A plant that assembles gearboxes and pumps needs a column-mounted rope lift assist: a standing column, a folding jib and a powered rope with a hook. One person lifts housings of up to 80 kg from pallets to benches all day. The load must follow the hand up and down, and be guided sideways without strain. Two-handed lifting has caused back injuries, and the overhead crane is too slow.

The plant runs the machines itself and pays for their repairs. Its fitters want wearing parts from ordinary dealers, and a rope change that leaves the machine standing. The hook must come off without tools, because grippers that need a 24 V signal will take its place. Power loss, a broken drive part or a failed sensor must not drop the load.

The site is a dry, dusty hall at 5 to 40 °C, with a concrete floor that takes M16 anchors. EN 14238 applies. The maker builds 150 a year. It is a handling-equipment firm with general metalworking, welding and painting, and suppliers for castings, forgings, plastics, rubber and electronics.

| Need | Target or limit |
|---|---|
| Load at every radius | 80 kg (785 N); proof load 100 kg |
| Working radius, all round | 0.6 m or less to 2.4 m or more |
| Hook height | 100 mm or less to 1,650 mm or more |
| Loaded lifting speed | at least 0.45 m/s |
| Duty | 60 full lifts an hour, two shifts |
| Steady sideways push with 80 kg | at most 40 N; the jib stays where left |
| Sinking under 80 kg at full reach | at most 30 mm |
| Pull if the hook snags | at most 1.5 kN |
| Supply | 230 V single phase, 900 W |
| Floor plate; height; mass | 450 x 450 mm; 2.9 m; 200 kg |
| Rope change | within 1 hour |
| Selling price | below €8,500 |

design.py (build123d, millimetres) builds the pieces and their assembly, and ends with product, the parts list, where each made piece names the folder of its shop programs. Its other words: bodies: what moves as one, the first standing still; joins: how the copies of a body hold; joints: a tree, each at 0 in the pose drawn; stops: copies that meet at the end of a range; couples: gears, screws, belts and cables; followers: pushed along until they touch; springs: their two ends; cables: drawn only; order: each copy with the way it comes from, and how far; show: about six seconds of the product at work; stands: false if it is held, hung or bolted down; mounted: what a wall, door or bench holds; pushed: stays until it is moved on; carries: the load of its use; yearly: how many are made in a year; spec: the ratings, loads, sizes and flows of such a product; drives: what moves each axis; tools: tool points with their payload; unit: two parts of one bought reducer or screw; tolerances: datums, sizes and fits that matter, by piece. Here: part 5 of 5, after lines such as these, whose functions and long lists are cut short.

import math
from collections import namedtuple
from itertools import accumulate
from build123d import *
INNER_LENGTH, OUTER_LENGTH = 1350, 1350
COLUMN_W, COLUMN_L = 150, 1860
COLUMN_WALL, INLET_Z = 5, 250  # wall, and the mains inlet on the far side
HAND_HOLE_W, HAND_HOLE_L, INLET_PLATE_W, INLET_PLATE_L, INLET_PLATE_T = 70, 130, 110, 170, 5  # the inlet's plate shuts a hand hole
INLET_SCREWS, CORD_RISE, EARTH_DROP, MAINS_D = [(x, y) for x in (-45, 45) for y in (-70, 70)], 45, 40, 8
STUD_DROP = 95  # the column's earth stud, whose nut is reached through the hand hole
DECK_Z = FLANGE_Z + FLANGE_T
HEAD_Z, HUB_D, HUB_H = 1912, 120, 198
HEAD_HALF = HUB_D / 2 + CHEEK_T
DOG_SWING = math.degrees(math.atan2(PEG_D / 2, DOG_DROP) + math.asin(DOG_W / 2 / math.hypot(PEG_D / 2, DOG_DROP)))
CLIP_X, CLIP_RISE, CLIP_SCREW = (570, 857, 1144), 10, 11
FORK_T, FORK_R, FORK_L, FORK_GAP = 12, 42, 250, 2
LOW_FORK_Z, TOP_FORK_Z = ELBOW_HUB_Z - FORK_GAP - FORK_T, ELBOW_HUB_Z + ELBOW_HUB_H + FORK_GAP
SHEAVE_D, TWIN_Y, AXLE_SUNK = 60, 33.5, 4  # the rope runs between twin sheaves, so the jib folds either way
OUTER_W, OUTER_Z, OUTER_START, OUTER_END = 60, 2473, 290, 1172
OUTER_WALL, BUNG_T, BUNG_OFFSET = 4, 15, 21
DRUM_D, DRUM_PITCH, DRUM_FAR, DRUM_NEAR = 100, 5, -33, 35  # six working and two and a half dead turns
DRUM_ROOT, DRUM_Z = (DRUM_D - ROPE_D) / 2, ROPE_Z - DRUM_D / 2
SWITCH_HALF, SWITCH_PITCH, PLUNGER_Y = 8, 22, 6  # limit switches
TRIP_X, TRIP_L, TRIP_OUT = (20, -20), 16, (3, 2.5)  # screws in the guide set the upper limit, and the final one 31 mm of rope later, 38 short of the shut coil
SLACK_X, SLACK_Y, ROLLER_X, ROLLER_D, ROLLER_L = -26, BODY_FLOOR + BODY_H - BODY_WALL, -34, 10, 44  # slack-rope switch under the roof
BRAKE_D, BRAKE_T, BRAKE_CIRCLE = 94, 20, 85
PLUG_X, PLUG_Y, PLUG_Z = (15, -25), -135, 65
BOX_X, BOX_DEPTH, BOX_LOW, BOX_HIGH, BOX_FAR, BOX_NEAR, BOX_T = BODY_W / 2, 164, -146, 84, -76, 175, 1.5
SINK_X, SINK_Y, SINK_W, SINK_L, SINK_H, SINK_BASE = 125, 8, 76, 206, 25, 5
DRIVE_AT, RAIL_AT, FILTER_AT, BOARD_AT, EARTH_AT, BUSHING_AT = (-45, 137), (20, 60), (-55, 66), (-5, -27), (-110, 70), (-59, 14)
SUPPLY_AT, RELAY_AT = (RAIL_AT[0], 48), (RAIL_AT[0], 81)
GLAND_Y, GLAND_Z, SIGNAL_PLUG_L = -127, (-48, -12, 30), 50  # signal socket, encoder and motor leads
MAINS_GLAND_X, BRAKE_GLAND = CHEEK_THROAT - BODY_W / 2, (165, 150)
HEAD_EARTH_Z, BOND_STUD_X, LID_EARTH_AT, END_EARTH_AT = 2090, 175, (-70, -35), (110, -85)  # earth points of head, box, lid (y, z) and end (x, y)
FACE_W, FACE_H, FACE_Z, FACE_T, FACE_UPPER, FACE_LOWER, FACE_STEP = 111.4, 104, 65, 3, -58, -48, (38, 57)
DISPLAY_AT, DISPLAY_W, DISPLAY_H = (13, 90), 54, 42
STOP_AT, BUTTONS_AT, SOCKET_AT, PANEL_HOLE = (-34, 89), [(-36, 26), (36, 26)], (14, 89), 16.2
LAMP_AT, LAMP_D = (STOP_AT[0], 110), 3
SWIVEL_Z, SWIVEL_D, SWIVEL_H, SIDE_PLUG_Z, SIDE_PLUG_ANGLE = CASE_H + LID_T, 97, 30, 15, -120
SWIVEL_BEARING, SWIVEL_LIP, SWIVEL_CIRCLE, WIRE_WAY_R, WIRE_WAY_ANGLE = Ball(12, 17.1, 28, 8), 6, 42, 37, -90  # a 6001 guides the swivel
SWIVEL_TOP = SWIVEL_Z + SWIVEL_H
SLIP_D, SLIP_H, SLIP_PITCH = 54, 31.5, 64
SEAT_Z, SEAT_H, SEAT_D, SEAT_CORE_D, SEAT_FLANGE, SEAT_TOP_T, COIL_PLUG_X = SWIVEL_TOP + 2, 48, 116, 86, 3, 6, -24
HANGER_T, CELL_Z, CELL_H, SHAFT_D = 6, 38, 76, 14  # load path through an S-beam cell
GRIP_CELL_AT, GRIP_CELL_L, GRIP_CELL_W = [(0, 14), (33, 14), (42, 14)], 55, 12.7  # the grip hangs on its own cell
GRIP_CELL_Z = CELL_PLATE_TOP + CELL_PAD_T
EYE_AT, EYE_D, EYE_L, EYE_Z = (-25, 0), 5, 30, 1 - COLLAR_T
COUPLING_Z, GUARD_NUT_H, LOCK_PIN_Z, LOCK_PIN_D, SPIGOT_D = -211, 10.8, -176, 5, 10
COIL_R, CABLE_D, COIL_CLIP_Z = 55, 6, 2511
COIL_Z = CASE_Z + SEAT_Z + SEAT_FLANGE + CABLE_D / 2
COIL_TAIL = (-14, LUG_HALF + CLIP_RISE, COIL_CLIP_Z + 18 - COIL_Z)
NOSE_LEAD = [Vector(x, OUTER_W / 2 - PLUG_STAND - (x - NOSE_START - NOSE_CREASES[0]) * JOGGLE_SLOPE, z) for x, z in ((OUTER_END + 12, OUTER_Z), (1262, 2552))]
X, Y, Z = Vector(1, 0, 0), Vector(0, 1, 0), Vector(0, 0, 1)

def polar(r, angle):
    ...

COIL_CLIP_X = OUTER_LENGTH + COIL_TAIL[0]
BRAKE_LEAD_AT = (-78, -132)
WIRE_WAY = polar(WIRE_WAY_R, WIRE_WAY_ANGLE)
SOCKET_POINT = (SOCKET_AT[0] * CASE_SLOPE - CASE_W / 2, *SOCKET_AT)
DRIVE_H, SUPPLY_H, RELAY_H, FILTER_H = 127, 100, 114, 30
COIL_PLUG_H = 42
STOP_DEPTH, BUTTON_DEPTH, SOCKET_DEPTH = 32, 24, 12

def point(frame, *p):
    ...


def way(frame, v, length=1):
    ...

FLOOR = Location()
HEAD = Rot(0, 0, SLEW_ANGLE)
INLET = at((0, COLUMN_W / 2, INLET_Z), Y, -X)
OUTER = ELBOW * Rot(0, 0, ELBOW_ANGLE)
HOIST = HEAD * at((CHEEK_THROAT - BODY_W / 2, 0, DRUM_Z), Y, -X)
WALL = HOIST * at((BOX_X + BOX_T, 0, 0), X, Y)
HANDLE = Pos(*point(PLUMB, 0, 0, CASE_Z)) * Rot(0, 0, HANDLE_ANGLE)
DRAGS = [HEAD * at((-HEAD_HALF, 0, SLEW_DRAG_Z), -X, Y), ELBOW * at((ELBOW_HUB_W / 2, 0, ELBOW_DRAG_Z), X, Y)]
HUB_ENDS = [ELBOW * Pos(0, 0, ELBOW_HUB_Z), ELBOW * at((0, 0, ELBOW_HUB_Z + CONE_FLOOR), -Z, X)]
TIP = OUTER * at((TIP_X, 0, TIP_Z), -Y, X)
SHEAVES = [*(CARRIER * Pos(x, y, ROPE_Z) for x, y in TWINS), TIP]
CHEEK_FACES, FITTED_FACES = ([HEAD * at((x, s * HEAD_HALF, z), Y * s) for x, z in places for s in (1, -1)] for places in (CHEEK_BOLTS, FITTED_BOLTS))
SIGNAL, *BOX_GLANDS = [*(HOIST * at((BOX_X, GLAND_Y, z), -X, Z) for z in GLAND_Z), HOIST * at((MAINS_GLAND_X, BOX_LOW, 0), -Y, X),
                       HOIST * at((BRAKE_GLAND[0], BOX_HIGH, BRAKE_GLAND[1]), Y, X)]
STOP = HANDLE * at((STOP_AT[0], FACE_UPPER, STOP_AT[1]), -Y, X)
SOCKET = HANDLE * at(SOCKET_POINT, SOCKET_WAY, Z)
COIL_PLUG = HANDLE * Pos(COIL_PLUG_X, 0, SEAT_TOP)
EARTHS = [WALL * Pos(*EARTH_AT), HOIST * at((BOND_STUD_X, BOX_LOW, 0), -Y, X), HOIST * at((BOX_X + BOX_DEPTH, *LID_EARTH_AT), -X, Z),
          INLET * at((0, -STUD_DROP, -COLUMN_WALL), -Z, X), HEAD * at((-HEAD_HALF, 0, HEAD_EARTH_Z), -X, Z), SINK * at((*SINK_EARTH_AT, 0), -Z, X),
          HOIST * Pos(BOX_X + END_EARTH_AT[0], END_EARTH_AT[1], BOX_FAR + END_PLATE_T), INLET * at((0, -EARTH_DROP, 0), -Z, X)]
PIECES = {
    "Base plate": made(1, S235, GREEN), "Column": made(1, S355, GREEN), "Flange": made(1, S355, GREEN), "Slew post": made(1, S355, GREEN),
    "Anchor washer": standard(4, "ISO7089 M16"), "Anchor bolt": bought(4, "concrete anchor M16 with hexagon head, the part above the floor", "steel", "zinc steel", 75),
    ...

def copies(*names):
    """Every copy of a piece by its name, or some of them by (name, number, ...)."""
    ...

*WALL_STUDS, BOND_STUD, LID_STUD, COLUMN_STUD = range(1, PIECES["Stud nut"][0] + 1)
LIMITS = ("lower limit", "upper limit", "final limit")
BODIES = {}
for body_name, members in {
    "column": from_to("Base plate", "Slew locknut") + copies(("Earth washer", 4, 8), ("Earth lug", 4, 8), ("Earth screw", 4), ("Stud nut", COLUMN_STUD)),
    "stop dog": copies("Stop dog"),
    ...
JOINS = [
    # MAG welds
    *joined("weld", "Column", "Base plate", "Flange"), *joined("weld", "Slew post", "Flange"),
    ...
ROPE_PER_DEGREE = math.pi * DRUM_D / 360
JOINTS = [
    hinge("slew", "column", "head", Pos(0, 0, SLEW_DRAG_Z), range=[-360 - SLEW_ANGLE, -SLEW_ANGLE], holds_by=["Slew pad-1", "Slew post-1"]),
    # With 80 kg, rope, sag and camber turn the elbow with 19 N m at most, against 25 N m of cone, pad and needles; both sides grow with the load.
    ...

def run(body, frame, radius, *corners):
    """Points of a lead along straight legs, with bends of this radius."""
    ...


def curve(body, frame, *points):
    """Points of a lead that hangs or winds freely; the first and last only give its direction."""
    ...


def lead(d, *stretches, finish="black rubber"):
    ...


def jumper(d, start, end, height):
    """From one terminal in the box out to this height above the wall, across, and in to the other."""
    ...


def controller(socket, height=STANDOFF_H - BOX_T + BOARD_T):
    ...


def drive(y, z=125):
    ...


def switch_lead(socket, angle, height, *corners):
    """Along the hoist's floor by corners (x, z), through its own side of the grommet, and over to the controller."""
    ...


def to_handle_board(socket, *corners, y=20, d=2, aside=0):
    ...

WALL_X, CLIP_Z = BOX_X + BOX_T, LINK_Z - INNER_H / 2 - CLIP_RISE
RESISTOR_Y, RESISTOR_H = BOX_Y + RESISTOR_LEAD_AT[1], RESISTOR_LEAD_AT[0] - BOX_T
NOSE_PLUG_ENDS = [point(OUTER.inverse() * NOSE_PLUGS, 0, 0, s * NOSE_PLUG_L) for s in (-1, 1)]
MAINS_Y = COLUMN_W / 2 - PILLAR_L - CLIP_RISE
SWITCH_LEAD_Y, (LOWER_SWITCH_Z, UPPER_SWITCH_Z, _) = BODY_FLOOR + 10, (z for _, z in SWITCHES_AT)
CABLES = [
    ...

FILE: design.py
    lead(MAINS_D, run("column", FLOOR, 30, (0, COLUMN_W / 2 + INLET_PLATE_T - 14, INLET_Z), (0, MAINS_Y, INLET_Z),  # mains; it twists between the cord clamp and the head
                      (0, MAINS_Y, INLET_Z + 100), (0, 0, INLET_Z + 300), (0, 0, DECK_Z)),
         run("head", HOIST, 26, (MAINS_GLAND_X, HEAD_Z + HUB_H - DRUM_Z, 0), (MAINS_GLAND_X, -107, 0), (122, -104, FILTER_AT[1]), (122, FILTER_AT[0] - 20, FILTER_AT[1]))),
    lead(2.5, run("head", WALL, 9, (FILTER_AT[0] - 20, 80, 10), (-92, 74, 2), (EARTH_AT[0] + 5, EARTH_AT[1], 2)), finish="green plastic"),
    lead(2.5, run("head", HOIST, 9, (BOND_STUD_X - 5, BOX_LOW - 2, 0), (MAINS_GLAND_X + 15, BOX_LOW - 2, 0), (MAINS_GLAND_X + 15, BOX_LOW - 30, 0)),  # earth of the head
         run("head", HEAD, 9, (-6, 0, 2280), (-6, 0, 2165), (-26, 0, 2120), (-HEAD_HALF - 5, 0, 2120), (-HEAD_HALF - 2, 0, HEAD_EARTH_Z + 5)), finish="green plastic"),
    lead(2.5, run("column", INLET, 9, (0, -7, INLET_PLATE_T - 14), (0, -7, -40), (0, 5 - STUD_DROP, -40), (0, 5 - STUD_DROP, -1 - COLUMN_WALL)),
         finish="green plastic"),  # earth of the column
    lead(2.5, run("column", INLET, 9, (4, -6, INLET_PLATE_T - 14), (4, -6, -22), (0, 5 - EARTH_DROP, -22), (0, 5 - EARTH_DROP, -1)), finish="green plastic"),  # of the inlet plate
    lead(2, run("head", WALL, 7, (EARTH_AT[0] - 5, EARTH_AT[1], 2), (EARTH_AT[0] - 5, EARTH_AT[1], 110), (LID_EARTH_AT[0], 0, 40)),  # of the lid, with a loop to open it
         run("head", EARTHS[2], 7, (5, 0, 70), (5, 0, 1)), finish="green plastic"),
    lead(2, run("head", WALL, 7, (EARTH_AT[0] - 3.5, EARTH_AT[1] - 3.5, 2), (EARTH_AT[0] - 3.5, EARTH_AT[1] - 3.5, 60), (END_EARTH_AT[1] - 5, 0, END_EARTH_AT[0])),  # of the box end
         run("head", EARTHS[6], 7, (0, -5, 30), (0, -5, 1)), finish="green plastic"),
    jumper(5, (-60, 85, FILTER_H), drive(-92), 147), jumper(4, (-45, 48, FILTER_H), (-15, 48, SUPPLY_H), 118),
    jumper(3, (55, 38, SUPPLY_H), controller("supply"), 115), jumper(3, (55, 58, SUPPLY_H), (55, RELAY_AT[1], RELAY_H), 128),
    jumper(3, (-15, RELAY_AT[1], RELAY_H), drive(-15), 140), jumper(4, controller("relay"), (15, RELAY_AT[1], RELAY_H), 132), jumper(3, controller("drive"), drive(5), 150),
    lead(8, run("head", HOIST, 26, (PLUG_X[0], PLUG_Y, PLUG_Z), (PLUG_X[0], PLUG_Y, GLAND_Z[2]), (60, GLAND_Y, GLAND_Z[2]), (BOX_X, GLAND_Y, GLAND_Z[2])),  # motor
         run("head", WALL, 26, (GLAND_Y, GLAND_Z[2], 20), (GLAND_Y, GLAND_Z[2], 156), (-112, 125, 156), drive(-112)), finish="orange plastic"),
    lead(6, run("head", HOIST, 26, (PLUG_X[1], PLUG_Y, PLUG_Z), (PLUG_X[1], PLUG_Y, GLAND_Z[1]), (60, GLAND_Y, GLAND_Z[1]), (BOX_X, GLAND_Y, GLAND_Z[1])),  # encoder
         run("head", WALL, 20, (GLAND_Y, GLAND_Z[1], 20), (GLAND_Y, GLAND_Z[1], 156), (-45, 125, 156), drive(-45))),
    *(lead(2.5, run("head", WALL, 9, drive(22, 138 + 3 * s), (22, 138 + 3 * s, 153), (RESISTOR_Y, 138 + 3 * s, 153), (RESISTOR_Y, 138 + 3 * s, RESISTOR_H + s),  # braking resistor
                    (RESISTOR_Y, BOX_NEAR + SINK_BASE, RESISTOR_H + s)), finish="white plastic") for s in (-1.3, 1.3)),
    lead(2, run("head", WALL, 7, (EARTH_AT[0], EARTH_AT[1] + 5, 2), (EARTH_AT[0], 104, 12), (EARTH_AT[0], 104, 138), (RESISTOR_Y + 1.9, 104, 138),  # earth of its case
                (RESISTOR_Y + 1.9, 150, RESISTOR_H), (RESISTOR_Y + 1.9, BOX_NEAR + SINK_BASE, RESISTOR_H)), finish="green plastic"),
    lead(2, run("head", WALL, 7, (EARTH_AT[0] + 3, EARTH_AT[1] + 4, 2), (EARTH_AT[0] + 3, 101, 12), (EARTH_AT[0] + 3, 101, 141), (40, 101, 141)),  # earth of the heat sink
         run("head", EARTHS[5], 7, (0, 5, 40), (0, 5, 1)), finish="green plastic"),
    lead(5, run("head", HOIST, 17, *((WALL_X + h, y, z) for y, z, h in (controller("brake"), controller("brake", 149))), (250, 52, 128), (BRAKE_GLAND[0], 52, BRAKE_GLAND[1]),  # brake
                (BRAKE_GLAND[0], 128, BRAKE_GLAND[1]), (120, 126, 160)),
         curve("head", HOIST, (120, 126, 160), (40, 122, 172), (-50, 110, 175), (-100, 84, 168), (-110, 25, 148), (-109, -60, 120), (-108, -95, 104)),
         run("head", HOIST, 17, (-110, -95, 104), (-114, BRAKE_LEAD_AT[1], 92), (*BRAKE_LEAD_AT, 100), (*BRAKE_LEAD_AT, 159), (-62, -60, 152), (-BRAKE_D / 2, -8, 148))),
    switch_lead("limits", 270, 35, (14, LOWER_SWITCH_Z), (65, LOWER_SWITCH_Z)), switch_lead("limits", 150, 31, (TRIP_X[0] + 14, UPPER_SWITCH_Z), (65, UPPER_SWITCH_Z)),
    switch_lead("final", 30, 42, *((x, UPPER_SWITCH_Z + z) for x, z in ((TRIP_X[1], SWITCH_HALF), (TRIP_X[1], 22), (60, 22)))),
    lead(2.5, run("head", HOIST, 9, (SLACK_X + 14, SLACK_Y - 5, 0), (30, SLACK_Y - 5, 0), (62, 45, LOWER_SWITCH_Z + 4), (62, SWITCH_LEAD_Y, LOWER_SWITCH_Z + 4),  # slack-rope switch
                  (14, SWITCH_LEAD_Y, LOWER_SWITCH_Z + 4))),
    lead(5, run("head", WALL, 17, controller("handle"), controller("handle", 55), (GLAND_Y, GLAND_Z[0], 55), (GLAND_Y, GLAND_Z[0], 6))),  # tail of the signal socket
    lead(CABLE_D, run("head", SIGNAL, 20, (0, 0, SIGNAL_PLUG_L), (0, 0, SIGNAL_PLUG_L + 10)),  # signal cable
         run("head", HEAD, 60, (200, -30, 2345), (300, 0, 2335), (450, 0, 2335), (CLIP_X[0] - 30, 0, CLIP_Z), (CLIP_X[0] + 10, 0, CLIP_Z)),
         *(run("head", HEAD, 200, (a + 20, 0, CLIP_Z), (a + 40, 0, CLIP_Z), ((a + b) / 2, 0, CLIP_Z - 8), (b - 40, 0, CLIP_Z), (b + 10, 0, CLIP_Z)) for a, b in zip(CLIP_X, CLIP_X[1:])),
         curve("head", HEAD, (1160, 0, 2400), (1192, 3, 2338), (1215, 2, 2253), (1232, -2, 2165), (1242, 4, 2090), (1250, 38, 2038), (1258, 100, 2020),
               (1268, 172, 2045), (1280, 230, 2120), (1288, 250, 2246), (1290, 258, 2360)),
         run("outer link", OUTER, 20, (FORK_L + 15, 0, LOW_FORK_Z), (FORK_L + 20, 0, OUTER_Z - BUNG_OFFSET), (OUTER_START + 40, 0, OUTER_Z - BUNG_OFFSET),
             (OUTER_END - 40, BUNG_OFFSET, OUTER_Z), NOSE_LEAD[0], NOSE_PLUG_ENDS[0])),
    lead(CABLE_D, run("outer link", OUTER, 20, NOSE_PLUG_ENDS[1], NOSE_LEAD[1], (COIL_CLIP_X, COIL_TAIL[1], NOSE_LEAD[1].Z),  # the coil's upper tail
                      (COIL_CLIP_X, COIL_TAIL[1], COIL_Z + COIL_TAIL[2]))),
    lead(CABLE_D, curve("rope end", HANDLE, *((*polar(r, a), SEAT_Z + z) for r, a, z in (  # the coil's lower tail climbs round the seat to its plug
        (COIL_R, 142, 6), (COIL_R, 172, 6), (53, 202, 6), (48, 240, 7), (47.5, 280, 14), (47.5, 320, 26), (47.5, 0, 40), (47, 40, 56), (46, 75, 72), (44, 105, 80), (34, 135, 80)))),
        [["rope end", point(COIL_PLUG, 0, 16, COIL_PLUG_H - 10), way(HANDLE, -Y)]]),
    lead(1, run("rope end", COIL_PLUG, 3.3, (0, 0, -10), (0, 0, -17), (-COIL_PLUG_X - 9, 0, -17))),  # ribbon from the socket to the slip ring
    to_handle_board("link", (*polar(SLIP_D / 2, WIRE_WAY_ANGLE), SWIVEL_TOP + 22), (*WIRE_WAY, SWIVEL_TOP + 14), (*WIRE_WAY, 108), (-44, -15, 108), (-44, 16, 104), d=3, y=24),
    to_handle_board("display", (DISPLAY_AT[0] + 29, FACE_UPPER + FACE_T + 5, 100), (DISPLAY_AT[0] + 29, 14, 100), y=26),
    to_handle_board("cell", (20, 9.5, CELL_Z + CELL_H / 2), (20, 17, CELL_Z + CELL_H / 2), y=27),
    to_handle_board("grip", (27, GRIP_CELL_AT[1][1], GRIP_CELL_Z + GRIP_CELL_W), (27, GRIP_CELL_AT[1][1], GRIP_CELL_Z + GRIP_CELL_W + 7)),
    to_handle_board("eye", (*EYE_AT, EYE_Z + EYE_L), (*EYE_AT, EYE_Z + EYE_L + 7), y=24),
    *(to_handle_board("lamp", *((LAMP_AT[0] + s, y, LAMP_AT[1]) for y in (FACE_UPPER + FACE_T + 5, -38)), (s - 49, -25, 114), (s - 49, 18, 114), y=28, d=1.2, aside=s)
      for s in (-1.25, 1.25)),
    to_handle_board("stop", (STOP_AT[0], FACE_UPPER + STOP_DEPTH, STOP_AT[1]), (STOP_AT[0], -19, STOP_AT[1]), (-44, -9, 82), (-44, 9, 77)),
    to_handle_board("tool", (SOCKET_POINT[0] + SOCKET_DEPTH, *SOCKET_AT), (-42, *SOCKET_AT)),
    *(to_handle_board("buttons", (x, FACE_LOWER + BUTTON_DEPTH, z), (x, -18, z), (0.6 * x, -8, 33), (0.6 * x, 14, 33), y=25) for x, z in BUTTONS_AT),
]


# ---------------------------------------------------------------- Order of assembly
def start(*names):
    return {"put": copies(*names)}


def put(frame, direction, travel, *names):
    things = list(names) if str(names[0]).startswith("@") else copies(*names)
    return {"put": things, "from": way(frame, direction), "travel": travel}


def in_turn(frame, direction, travel, *names):
    """One step after another from the same side; a list goes in as one."""
    return [put(frame, direction, travel, *(n if isinstance(n, list) else [n])) for n in names]


def group(name, *steps):
    return {"group": name, "steps": list(steps)}


def earth_point(k, fastener):
    return in_turn(EARTHS[k - 1], Z, 20, ("Earth washer", k), ("Earth lug", k), fastener)


def drag_brake(k, pad, springs):
    return in_turn(DRAGS[k - 1], Z, 60, pad, springs, ("Thrust disc", k), ("Drag block", k), ("Drag block screw", 2 * k - 1, 2 * k), ("Drag screw", k), ("Drag nut", k))


def cheek_bolts(name, *pairs):
    """Pairs of bolts, one through each cheek, with their washers."""
    skip = len(CHEEK_FACES) if name == "Fitted bolt" else 0
    return [step for side, odd in ((Y, 1), (-Y, 0))
            for step in in_turn(HEAD, side, 50, ("Cheek washer", *(skip + 2 * k - odd for k in pairs)), (name, *(2 * k - odd for k in pairs)))]


def limit_switch(k):
    return [put(HOIST, -Z, 220, ("Limit switch", k), ("Switch plunger", k)), put(HOIST, -Y, 30, ("Switch screw", 2 * k - 1, 2 * k))]


def panel_part(frame, part, nut, travel=40, nut_travel=35):
    return [put(frame, Z, travel, part), put(frame, -Z, nut_travel, nut)]


ORDER = [
    group("post", start("Flange"), put(FLOOR, Z, 40, "Slew post")),
    group("stop", start("Stop bar"), *in_turn(HEAD, X, 40, "Stop dog", "Dog screw")),
    group("inner link", start("Inner tube"), put(HEAD, -X, 30, "Root plate"), put(HEAD, Z, 30, "Top bar"), put(HEAD, -Z, 30, "Low bar"), put(HEAD, X, 30, "Elbow hub"),
          *(put(end, -Z, 40, ("Needle bearing", k)) for k, end in enumerate(HUB_ENDS, 1)), put(HEAD, -X, 30, "Hoist dowel"),
          put(HEAD, Y, 30, "Hub plug", ("Buffer", 1)), put(HEAD, -Y, 30, ("Buffer", 2)), *in_turn(HEAD, -Z, 30, ("Cable clip", 1, 2, 3), ("Clip screw", 1, 2, 3))),
    group("head", start("Slew hub"), put(HEAD, Y, 30, ("Cheek", 1)), put(HEAD, -Y, 30, ("Cheek", 2)), put(HEAD, -X, 30, "Back plate"),
          *in_turn(HEAD, -Z, 50, "Main grease ring", "Main cup"), *in_turn(HEAD, Z, 70, "Slew grease ring", "Slew cup"),
          put(HEAD, Y, 30, ("Blanking bolt", 1)), put(HEAD, -Y, 30, ("Blanking bolt", 2)), put(HEAD, X, 350, "@stop"), *cheek_bolts("Cheek bolt", 1),
          put(HEAD, X, 200, "@inner link"), *cheek_bolts("Fitted bolt", 1, 2), *cheek_bolts("Cheek bolt", 2, 3, 4)),
    group("inlet", start("Inlet plate"), put(INLET, Z, 30, "Mains inlet"), *earth_point(8, ("Earth screw", 4)), *in_turn(INLET, -Z, 30, "Cord pillar", "Cord clamp", "Cord screw")),
    group("nose", start("Nose lid"), put(OUTER, -Z, 30, "Sheave lug"), put(OUTER, Z, 60, "Nose ring")),
    *(group(f"sheave {k}", {"put": [sheave]}, *in_turn(SHEAVES[k - 1], -Z, 20, [("Sheave inner ring", k), ("Sheave outer ring", k)], ("Sheave circlip", k)))
      for k, sheave in enumerate(copies("Elbow sheave", "Tip sheave"), 1)),
    group("tip wheel", {"put": ["@sheave 3"]}, put(TIP, -Z, 20, ("Sheave spacer", 3)), put(TIP, Z, 20, ("Sheave spacer", 6))),
    group("outer link", start("Outer tube"), put(OUTER, Y, 30, ("Gusset", 1), "Far nose plate"), put(OUTER, -Y, 30, ("Gusset", 2), "Nose plate"),
          put(OUTER, Z, 30, "Top fork"), put(OUTER, -Z, 30, "Low fork"), put(OUTER, X, 90, "@nose"),
          put(OUTER, -X, 25, ("Cable bung", 1)), put(OUTER, X, 25, ("Cable bung", 2)),
          put(OUTER, -Z, 80, "@tip wheel"), put(TIP, Z, 60, "Tip axle", "Keeper pin"),
          *in_turn(TIP, -Z, 50, "Tip washer", "Tip screw", ("Cable clip", 4), ("Clip screw", 4))),
    group("elbow pin", start("Elbow pin"), put(OUTER, Z, 20, ("Disc bush", 1)), put(OUTER, -Z, 20, ("Disc bush", 2))),
    group("pulley disc", start("Carrier spindle"), *in_turn(OUTER, Z, 20, "Pulley disc", "Disc screw")),
    group("drum", start("Drum"), *in_turn(HOIST, -Z, 30, "Rope clamp", "Clamp screw")),
    group("end plate", start("End plate"), put(HOIST, Z, 20, "Stub axle"), *in_turn(HOIST, -Z, 30, "Stub washer", "Stub screw")),

    group("hoist body", start("Hoist body"), put(HOIST, Z, 20, ("Plate dowel", 1, 2)), put(HOIST, -Z, 20, ("Plate dowel", 3, 4))),
    group("rope guide", start("Rope guide"), put(HOIST, -Z, 50, "Trip screw")),
    group("hoist", start("Drive plate"), *in_turn(HOIST, -Z, 70, "Guide rod", ["Reducer case", "Reducer input", "Reducer output"], "Reducer screw"),
          put(HOIST, X, 20, "Drum key", "Input key"), put(HOIST, -Z, 220, "@hoist body"), put(HOIST, Z, 30, ("Plate screw", 1, 2, 3, 4)),
          *in_turn(HOIST, -Z, 220, ("Slot nut", 2, 4, 6, 8), ("Slot nut", 1, 3, 5, 7)), *limit_switch(2), *limit_switch(3), put(HOIST, -Z, 220, "@rope guide"),
          *limit_switch(1), put(HOIST, -Z, 220, "Slack switch", "Slack lever"), put(HOIST, Y, 30, "Slack switch screw"),
          *in_turn(HOIST, -Z, 220, "@drum", "Drum washer", "Drum screw", ["Drum inner ring", "Drum outer ring"]), put(HOIST, -Y, 70, "Guide finger"),
          *in_turn(HOIST, -Z, 70, "@end plate", ("Plate screw", 5, 6, 7, 8), ["Motor stator", "Motor rotor", "Motor encoder"], "Motor screw"),
          put(HOIST, -Z, 20, "Motor plug"), put(HOIST, X, 20, "Motor key"),
          *in_turn(HOIST, Z, 60, "Motor washer", "Motor nut", ["Brake magnet", "Brake disc"], "Brake screw", ["Large pulley", "Slip hub"], "Pulley washer", "Pulley screw", "Small pulley"),
          put(HOIST, X, 20, "Pulley set screw"),
          {"put": ["Belt-1"], "in_place": "wound"},  # the endless belt is looped over the small pulley, slid onto the large one and tensioned by the motor
          put(HOIST, Z, 30, "Cover pillar", ("Grommet", 1))),
    group("box end", start("Box end"), *earth_point(7, ("Earth screw", 3))),
    group("box lid", start("Box lid"), put(WALL, Z, 20, ("Stud", LID_STUD)), *earth_point(3, ("Stud nut", LID_STUD))),
    group("box", start("Box chassis"), put(WALL, -Z, 20, ("Stud", *WALL_STUDS), "Standoff"), put(EARTHS[1], -Z, 20, ("Stud", BOND_STUD)),
          put(HOIST, -Z, 20, "@box end"), put(HOIST, Z, 20, "Sink end"), put(HOIST, -Z, 30, ("Grommet", 2)),
          put(HOIST, Y, 20, ("Box screw", 1, 2, 3, 4)), put(HOIST, -Y, 20, ("Box screw", 5, 6, 7, 8)), *in_turn(HOIST, Z, 40, "Heat sink", "Braking resistor", "Sink screw"),
          *earth_point(6, ("Earth screw", 2)), put(SIGNAL, -Z, 60, "Signal plug"), put(SIGNAL, Z, 60, "Signal nut"),
          *(step for k, frame in enumerate(BOX_GLANDS, 1) for step in panel_part(frame, ("Gland", k), ("Gland nut", k))),
          *in_turn(WALL, Z, 180, ["Servo drive", "Mains filter", "DIN rail", ("Earth washer", 1)], ("Earth lug", 1), ("Stud nut", *WALL_STUDS),
                   "Controller board", ("Board screw", 1, 2, 3, 4)), *earth_point(2, ("Stud nut", BOND_STUD))),
    group("spindle", start("Swivel spindle"), *in_turn(HANDLE, Z, 100, ["Swivel inner ring", "Swivel outer ring"], "Swivel shim", ["Thrust shaft ring", "Thrust housing ring"])),
    group("lower shaft", start("Lower shaft"), put(HANDLE, X, 30, "Catch pin")),
    group("coil seat", start("Coil seat"), *panel_part(COIL_PLUG, "Coil plug", ("Panel nut", 5), nut_travel=50)),
    group("lid", start("Handle lid"), put(HANDLE, -Z, 20, "Cell pillar"), put(HANDLE, Z, 20, ("Pillar screw", 1, 2))),
    group("load path", start("Swivel housing"),
          *in_turn(HANDLE, -Z, 110, "@spindle", "@lid", "Upper shaft", "Swivel screw", ("Cell nut", 1), "Load cell", ("Cell nut", 2), "@lower shaft"),
          *in_turn(HANDLE, Z, 90, "Spindle circlip", ["Slip ring case", "Slip ring sleeve"], "Slip ring screw"), put(HANDLE, -Z, 20, ("Slit grommet", 2)),
          put(HANDLE, polar(1, SIDE_PLUG_ANGLE), 30, "Side plug")),
    group("cell plate", start("Cell plate"), *in_turn(HANDLE, Z, 40, "Hand eye", "Eye nut")),
    group("grip", start("Grip tube"), put(HANDLE, -Z, 20, ("Grip bush", 2)), put(HANDLE, -Y, 20, "Grip key"),
          *in_turn(HANDLE, Z, 40, ("Grip bush", 1), "@cell plate", "Grip cell washer", "Cell pad", "Grip cell", "Cell pad screw", "Grip cell shims", "Grip cell screw")),
    group("back", start("Back shell"), put(HANDLE, Z, 20, ("Wall insert", 2, 4)),
          *in_turn(HANDLE, -Y, 60, ("Case insert", 5, 6, 7, 8), "Handle board", ("Board screw", 5, 6, 7, 8)), *panel_part(SOCKET, "Tool socket", ("Panel nut", 4))),
    group("front", start("Front shell"), put(HANDLE, Z, 20, ("Wall insert", 1, 3)), put(HANDLE, -Y, 40, ("Case insert", 1, 2, 3, 4))),
    group("face", start("Handle face"), put(HANDLE, Y, 20, "Display", "Lamp"), *panel_part(STOP, "Stop button", ("Panel nut", 1)), *panel_part(STOP, "Push button", ("Panel nut", 2, 3))),
    group("hook", start("Coupling"), put(HANDLE, -Z, 30, "Hook", "Hook latch"), put(HANDLE, X, 30, "Hook set screw"), put(HANDLE, -Y, 30, "Key screw")),
    group("handle", {"put": ["@load path"]}, *in_turn(HANDLE, -Z, 220, "@grip", ("Pillar screw", 3, 4)), put(HANDLE, Y, 90, "@back"), put(HANDLE, -Y, 90, "@front"),
          put(HANDLE, Z, 30, "Handle lid screw"), *in_turn(HANDLE, -Z, 200, "Collar spacer", "Grip collar", "Collar screw"),
          *in_turn(HANDLE, Z, 90, "@coil seat", "Spindle nut", "Rope terminal"),
          *in_turn(HANDLE, -Y, 60, "@face", "Face screw"), *in_turn(HANDLE, -Z, 190, "Grip sleeve", "Hand guard", "Guard nut", "@hook"), put(HANDLE, X, 60, "Lock pin")),
    # The main cone is warmed and pushed home by its own ring, before the column is erected
    start("Base plate"), *in_turn(FLOOR, Z, 220, "Column", "@post", "Abutment ring", "Slew seal", "Main cone", "Stop peg"), put(FLOOR, -Z, 40, "Peg screw"),
    *in_turn(FLOOR, Z, 60, "Anchor washer", "Anchor bolt"), put(INLET, Z, 20, "Column stud"),
    *({"put": copies(name), "path": [way(INLET, -Z, 20), way(INLET, Y, STUD_DROP), way(INLET, Z, 60)]}
      for name in (("Earth washer", 4), ("Earth lug", 4), ("Stud nut", COLUMN_STUD))),
    *in_turn(FLOOR, Z, 220, "@head", "Slew cone", "Slew tab washer", "Slew locknut", "Hub cap", "Hub cap screw", ("Gland", 5)),
    *in_turn(INLET, Z, 90, "@inlet", "Inlet screw"), *earth_point(5, ("Earth screw", 1)), *drag_brake(1, "Slew pad", "Slew springs"),
    put(OUTER, Z, 20, "Friction cone"), {"put": ["@outer link"], "path": [way(OUTER, Z, FORK_GAP / 2), way(OUTER, X, 120)]},
    *in_turn(OUTER, Z, 180, "@elbow pin", "Pin dowel"), *in_turn(OUTER, -Z, 30, "Elbow tab washer", "Elbow locknut"),
    *in_turn(OUTER, Z, 180, "Thrust washer", "@pulley disc"), *in_turn(OUTER, -Z, 30, "Disc retainer", "Retainer screw"),
    *in_turn(OUTER, Z, 50, "Sheave axle", ("Sheave spacer", 1, 2), "@sheave 1", "@sheave 2", ("Sheave spacer", 4, 5), "Pulley cap", "Pulley cap screw"),
    *drag_brake(2, "Elbow pad", "Elbow springs"),
    put(HOIST, X, 350, "@hoist"), put(HOIST, -X, 180, "Hoist screw"), *in_turn(HOIST, Z, 80, "Belt cover", "Cover screw"),
    *in_turn(WALL, Z, 180, "@box", "Chassis screw", ("Slit grommet", 1), "Power supply", "Safety relay", "@box lid", "Box lid screw", "Filter mat"),
    *in_turn(HOIST, -Z, 30, "Hatch cover", "Hatch screw"),  # once the rope is fed in from the nose, laid on the drum and clamped
    {"put": ["Coiled cable-1"], "in_place": "threaded"},
    *({"put": copies(name), "path": [way(OUTER, -Y, 20), [0, 0, -120]]} for name in ("Plug holder", "Nose plugs")), put(HANDLE, -Z, 130, "@handle"),
]

HOOK_BOWL = point(HANDLE, 0, 0, COUPLING_Z - 76)
product = {
    "name": "Column-mounted rope lift assist, 80 kg",
    "yearly": 150,
    "pieces": {name: spec if "bought" in spec else {"folder": name.lower().replace(" ", "_"), **spec} for name, (_, spec) in PIECES.items()},
    "bodies": BODIES,
    "joins": JOINS,
    "joints": JOINTS,
    "stops": [*({"joint": "slew", "at": end, "between": ["Stop dog-1", "Stop peg-1"]} for end in JOINTS[0]["range"]),
              *({"joint": "stop dog", "at": s * DOG_SWING, "between": ["Stop dog-1", "Stop bar-1"]} for s in (-1, 1)),
              *({"joint": "elbow", "at": end, "between": [f"Gusset-{k}", f"Buffer-{k}"]} for end, k in zip(JOINTS[1]["range"], (2, 1)))],
    "couples": [
        {"follows": "lift", "drive": "drum", "ratio": ROPE_PER_DEGREE, "drum": "Drum-1"},
        {"follows": "input shaft", "drive": "drum", "ratio": 10, "between": ["Reducer input-1", "Reducer output-1"], "unit": True},
        {"follows": "rotor", "drive": "input shaft", "between": ["Small pulley-1", "Large pulley-1"], "belt": "Belt-1"},
        {"follows": "rope guide", "drive": "drum", "ratio": -DRUM_PITCH / 360, "between": ["Guide finger-1", "Drum-1"]},
        {"follows": "tip sheave", "drive": "drum", "ratio": -DRUM_D / SHEAVE_D, "cable": True},
        {"follows": "left sheave", "drive": "drum", "ratio": DRUM_D / SHEAVE_D, "cable": True},  # folded the other way, the rope turns the right one
        {"follows": "sheave carrier", "drive": "elbow", "ratio": -0.5, "cable": True},  # the rope pulls it into the middle of the fold
    ],
    "followers": [{"joint": "stop dog", "between": ["Stop dog-1", "Stop peg-1"], "pushed": True},
                  *({"joint": name, "between": [plunger, striker], "toward": 1}
                    for name, plunger, striker in zip(LIMITS, copies("Switch plunger"), copies("Rope guide", "Trip screw")))],
    "springs": [{"copy": "Coiled cable-1", "from": ["outer link", point(OUTER, OUTER_LENGTH, 0, COIL_Z + COIL_TAIL[2])],
                 "to": ["rope end", point(OUTER, OUTER_LENGTH, 0, COIL_Z - CABLE_D / 2)]}],
    # 2.4 N m x 3 x 10 x 0.87 = 62 N m at 100 rpm: 1,240 N and 0.52 m/s in the rope. The clutch slips at 7 x 10 x 0.95 = 66 N m, 1.6 times the
    # rated pull; the brake sits on the drum's side of it, and holds 120 N m
    "drives": [{"joint": "drum", "by": ["Motor stator-1", "Motor rotor-1"], "rated": 62, "peak": 66, "speed": 600, "brake": True}],
    "tools": [{"on": "Hook-1", "at": HOOK_BOWL, "payload_kg": 80}],
    "carries": [{"on": ["Hook-1"], "newtons": 785}],
    "cables": CABLES,
    "order": ORDER,
    "show": [{"move": {"drum": 1060}, "seconds": 1.9}, {"move": {"swivel": 60, "latch": 30}, "seconds": 0.5}, {"move": {"latch": 0}, "seconds": 0.3},
             {"move": {"drum": 0}, "seconds": 1.9}, {"move": {"slew": -60, "elbow": -50, "swivel": 130}, "seconds": 1.8},
             {"move": {"drum": 400}, "seconds": 0.9}, {"move": {"slew": 0, "elbow": 0, "swivel": 0, "drum": 0}, "seconds": 1.8}],
    "tolerances": {"together": [["Cheek", "Root plate"], ["Cheek", "Top bar"]]},
    "stands": False,
    "mounted": copies("Base plate", "Anchor bolt"),
    "spec": {"grams": 160000, "volts": 230, "watts": 900,
             "loads": [{"on": "Hook-1", "newtons": 785, "way": [0, 0, -1], "at": HOOK_BOWL}]},
}
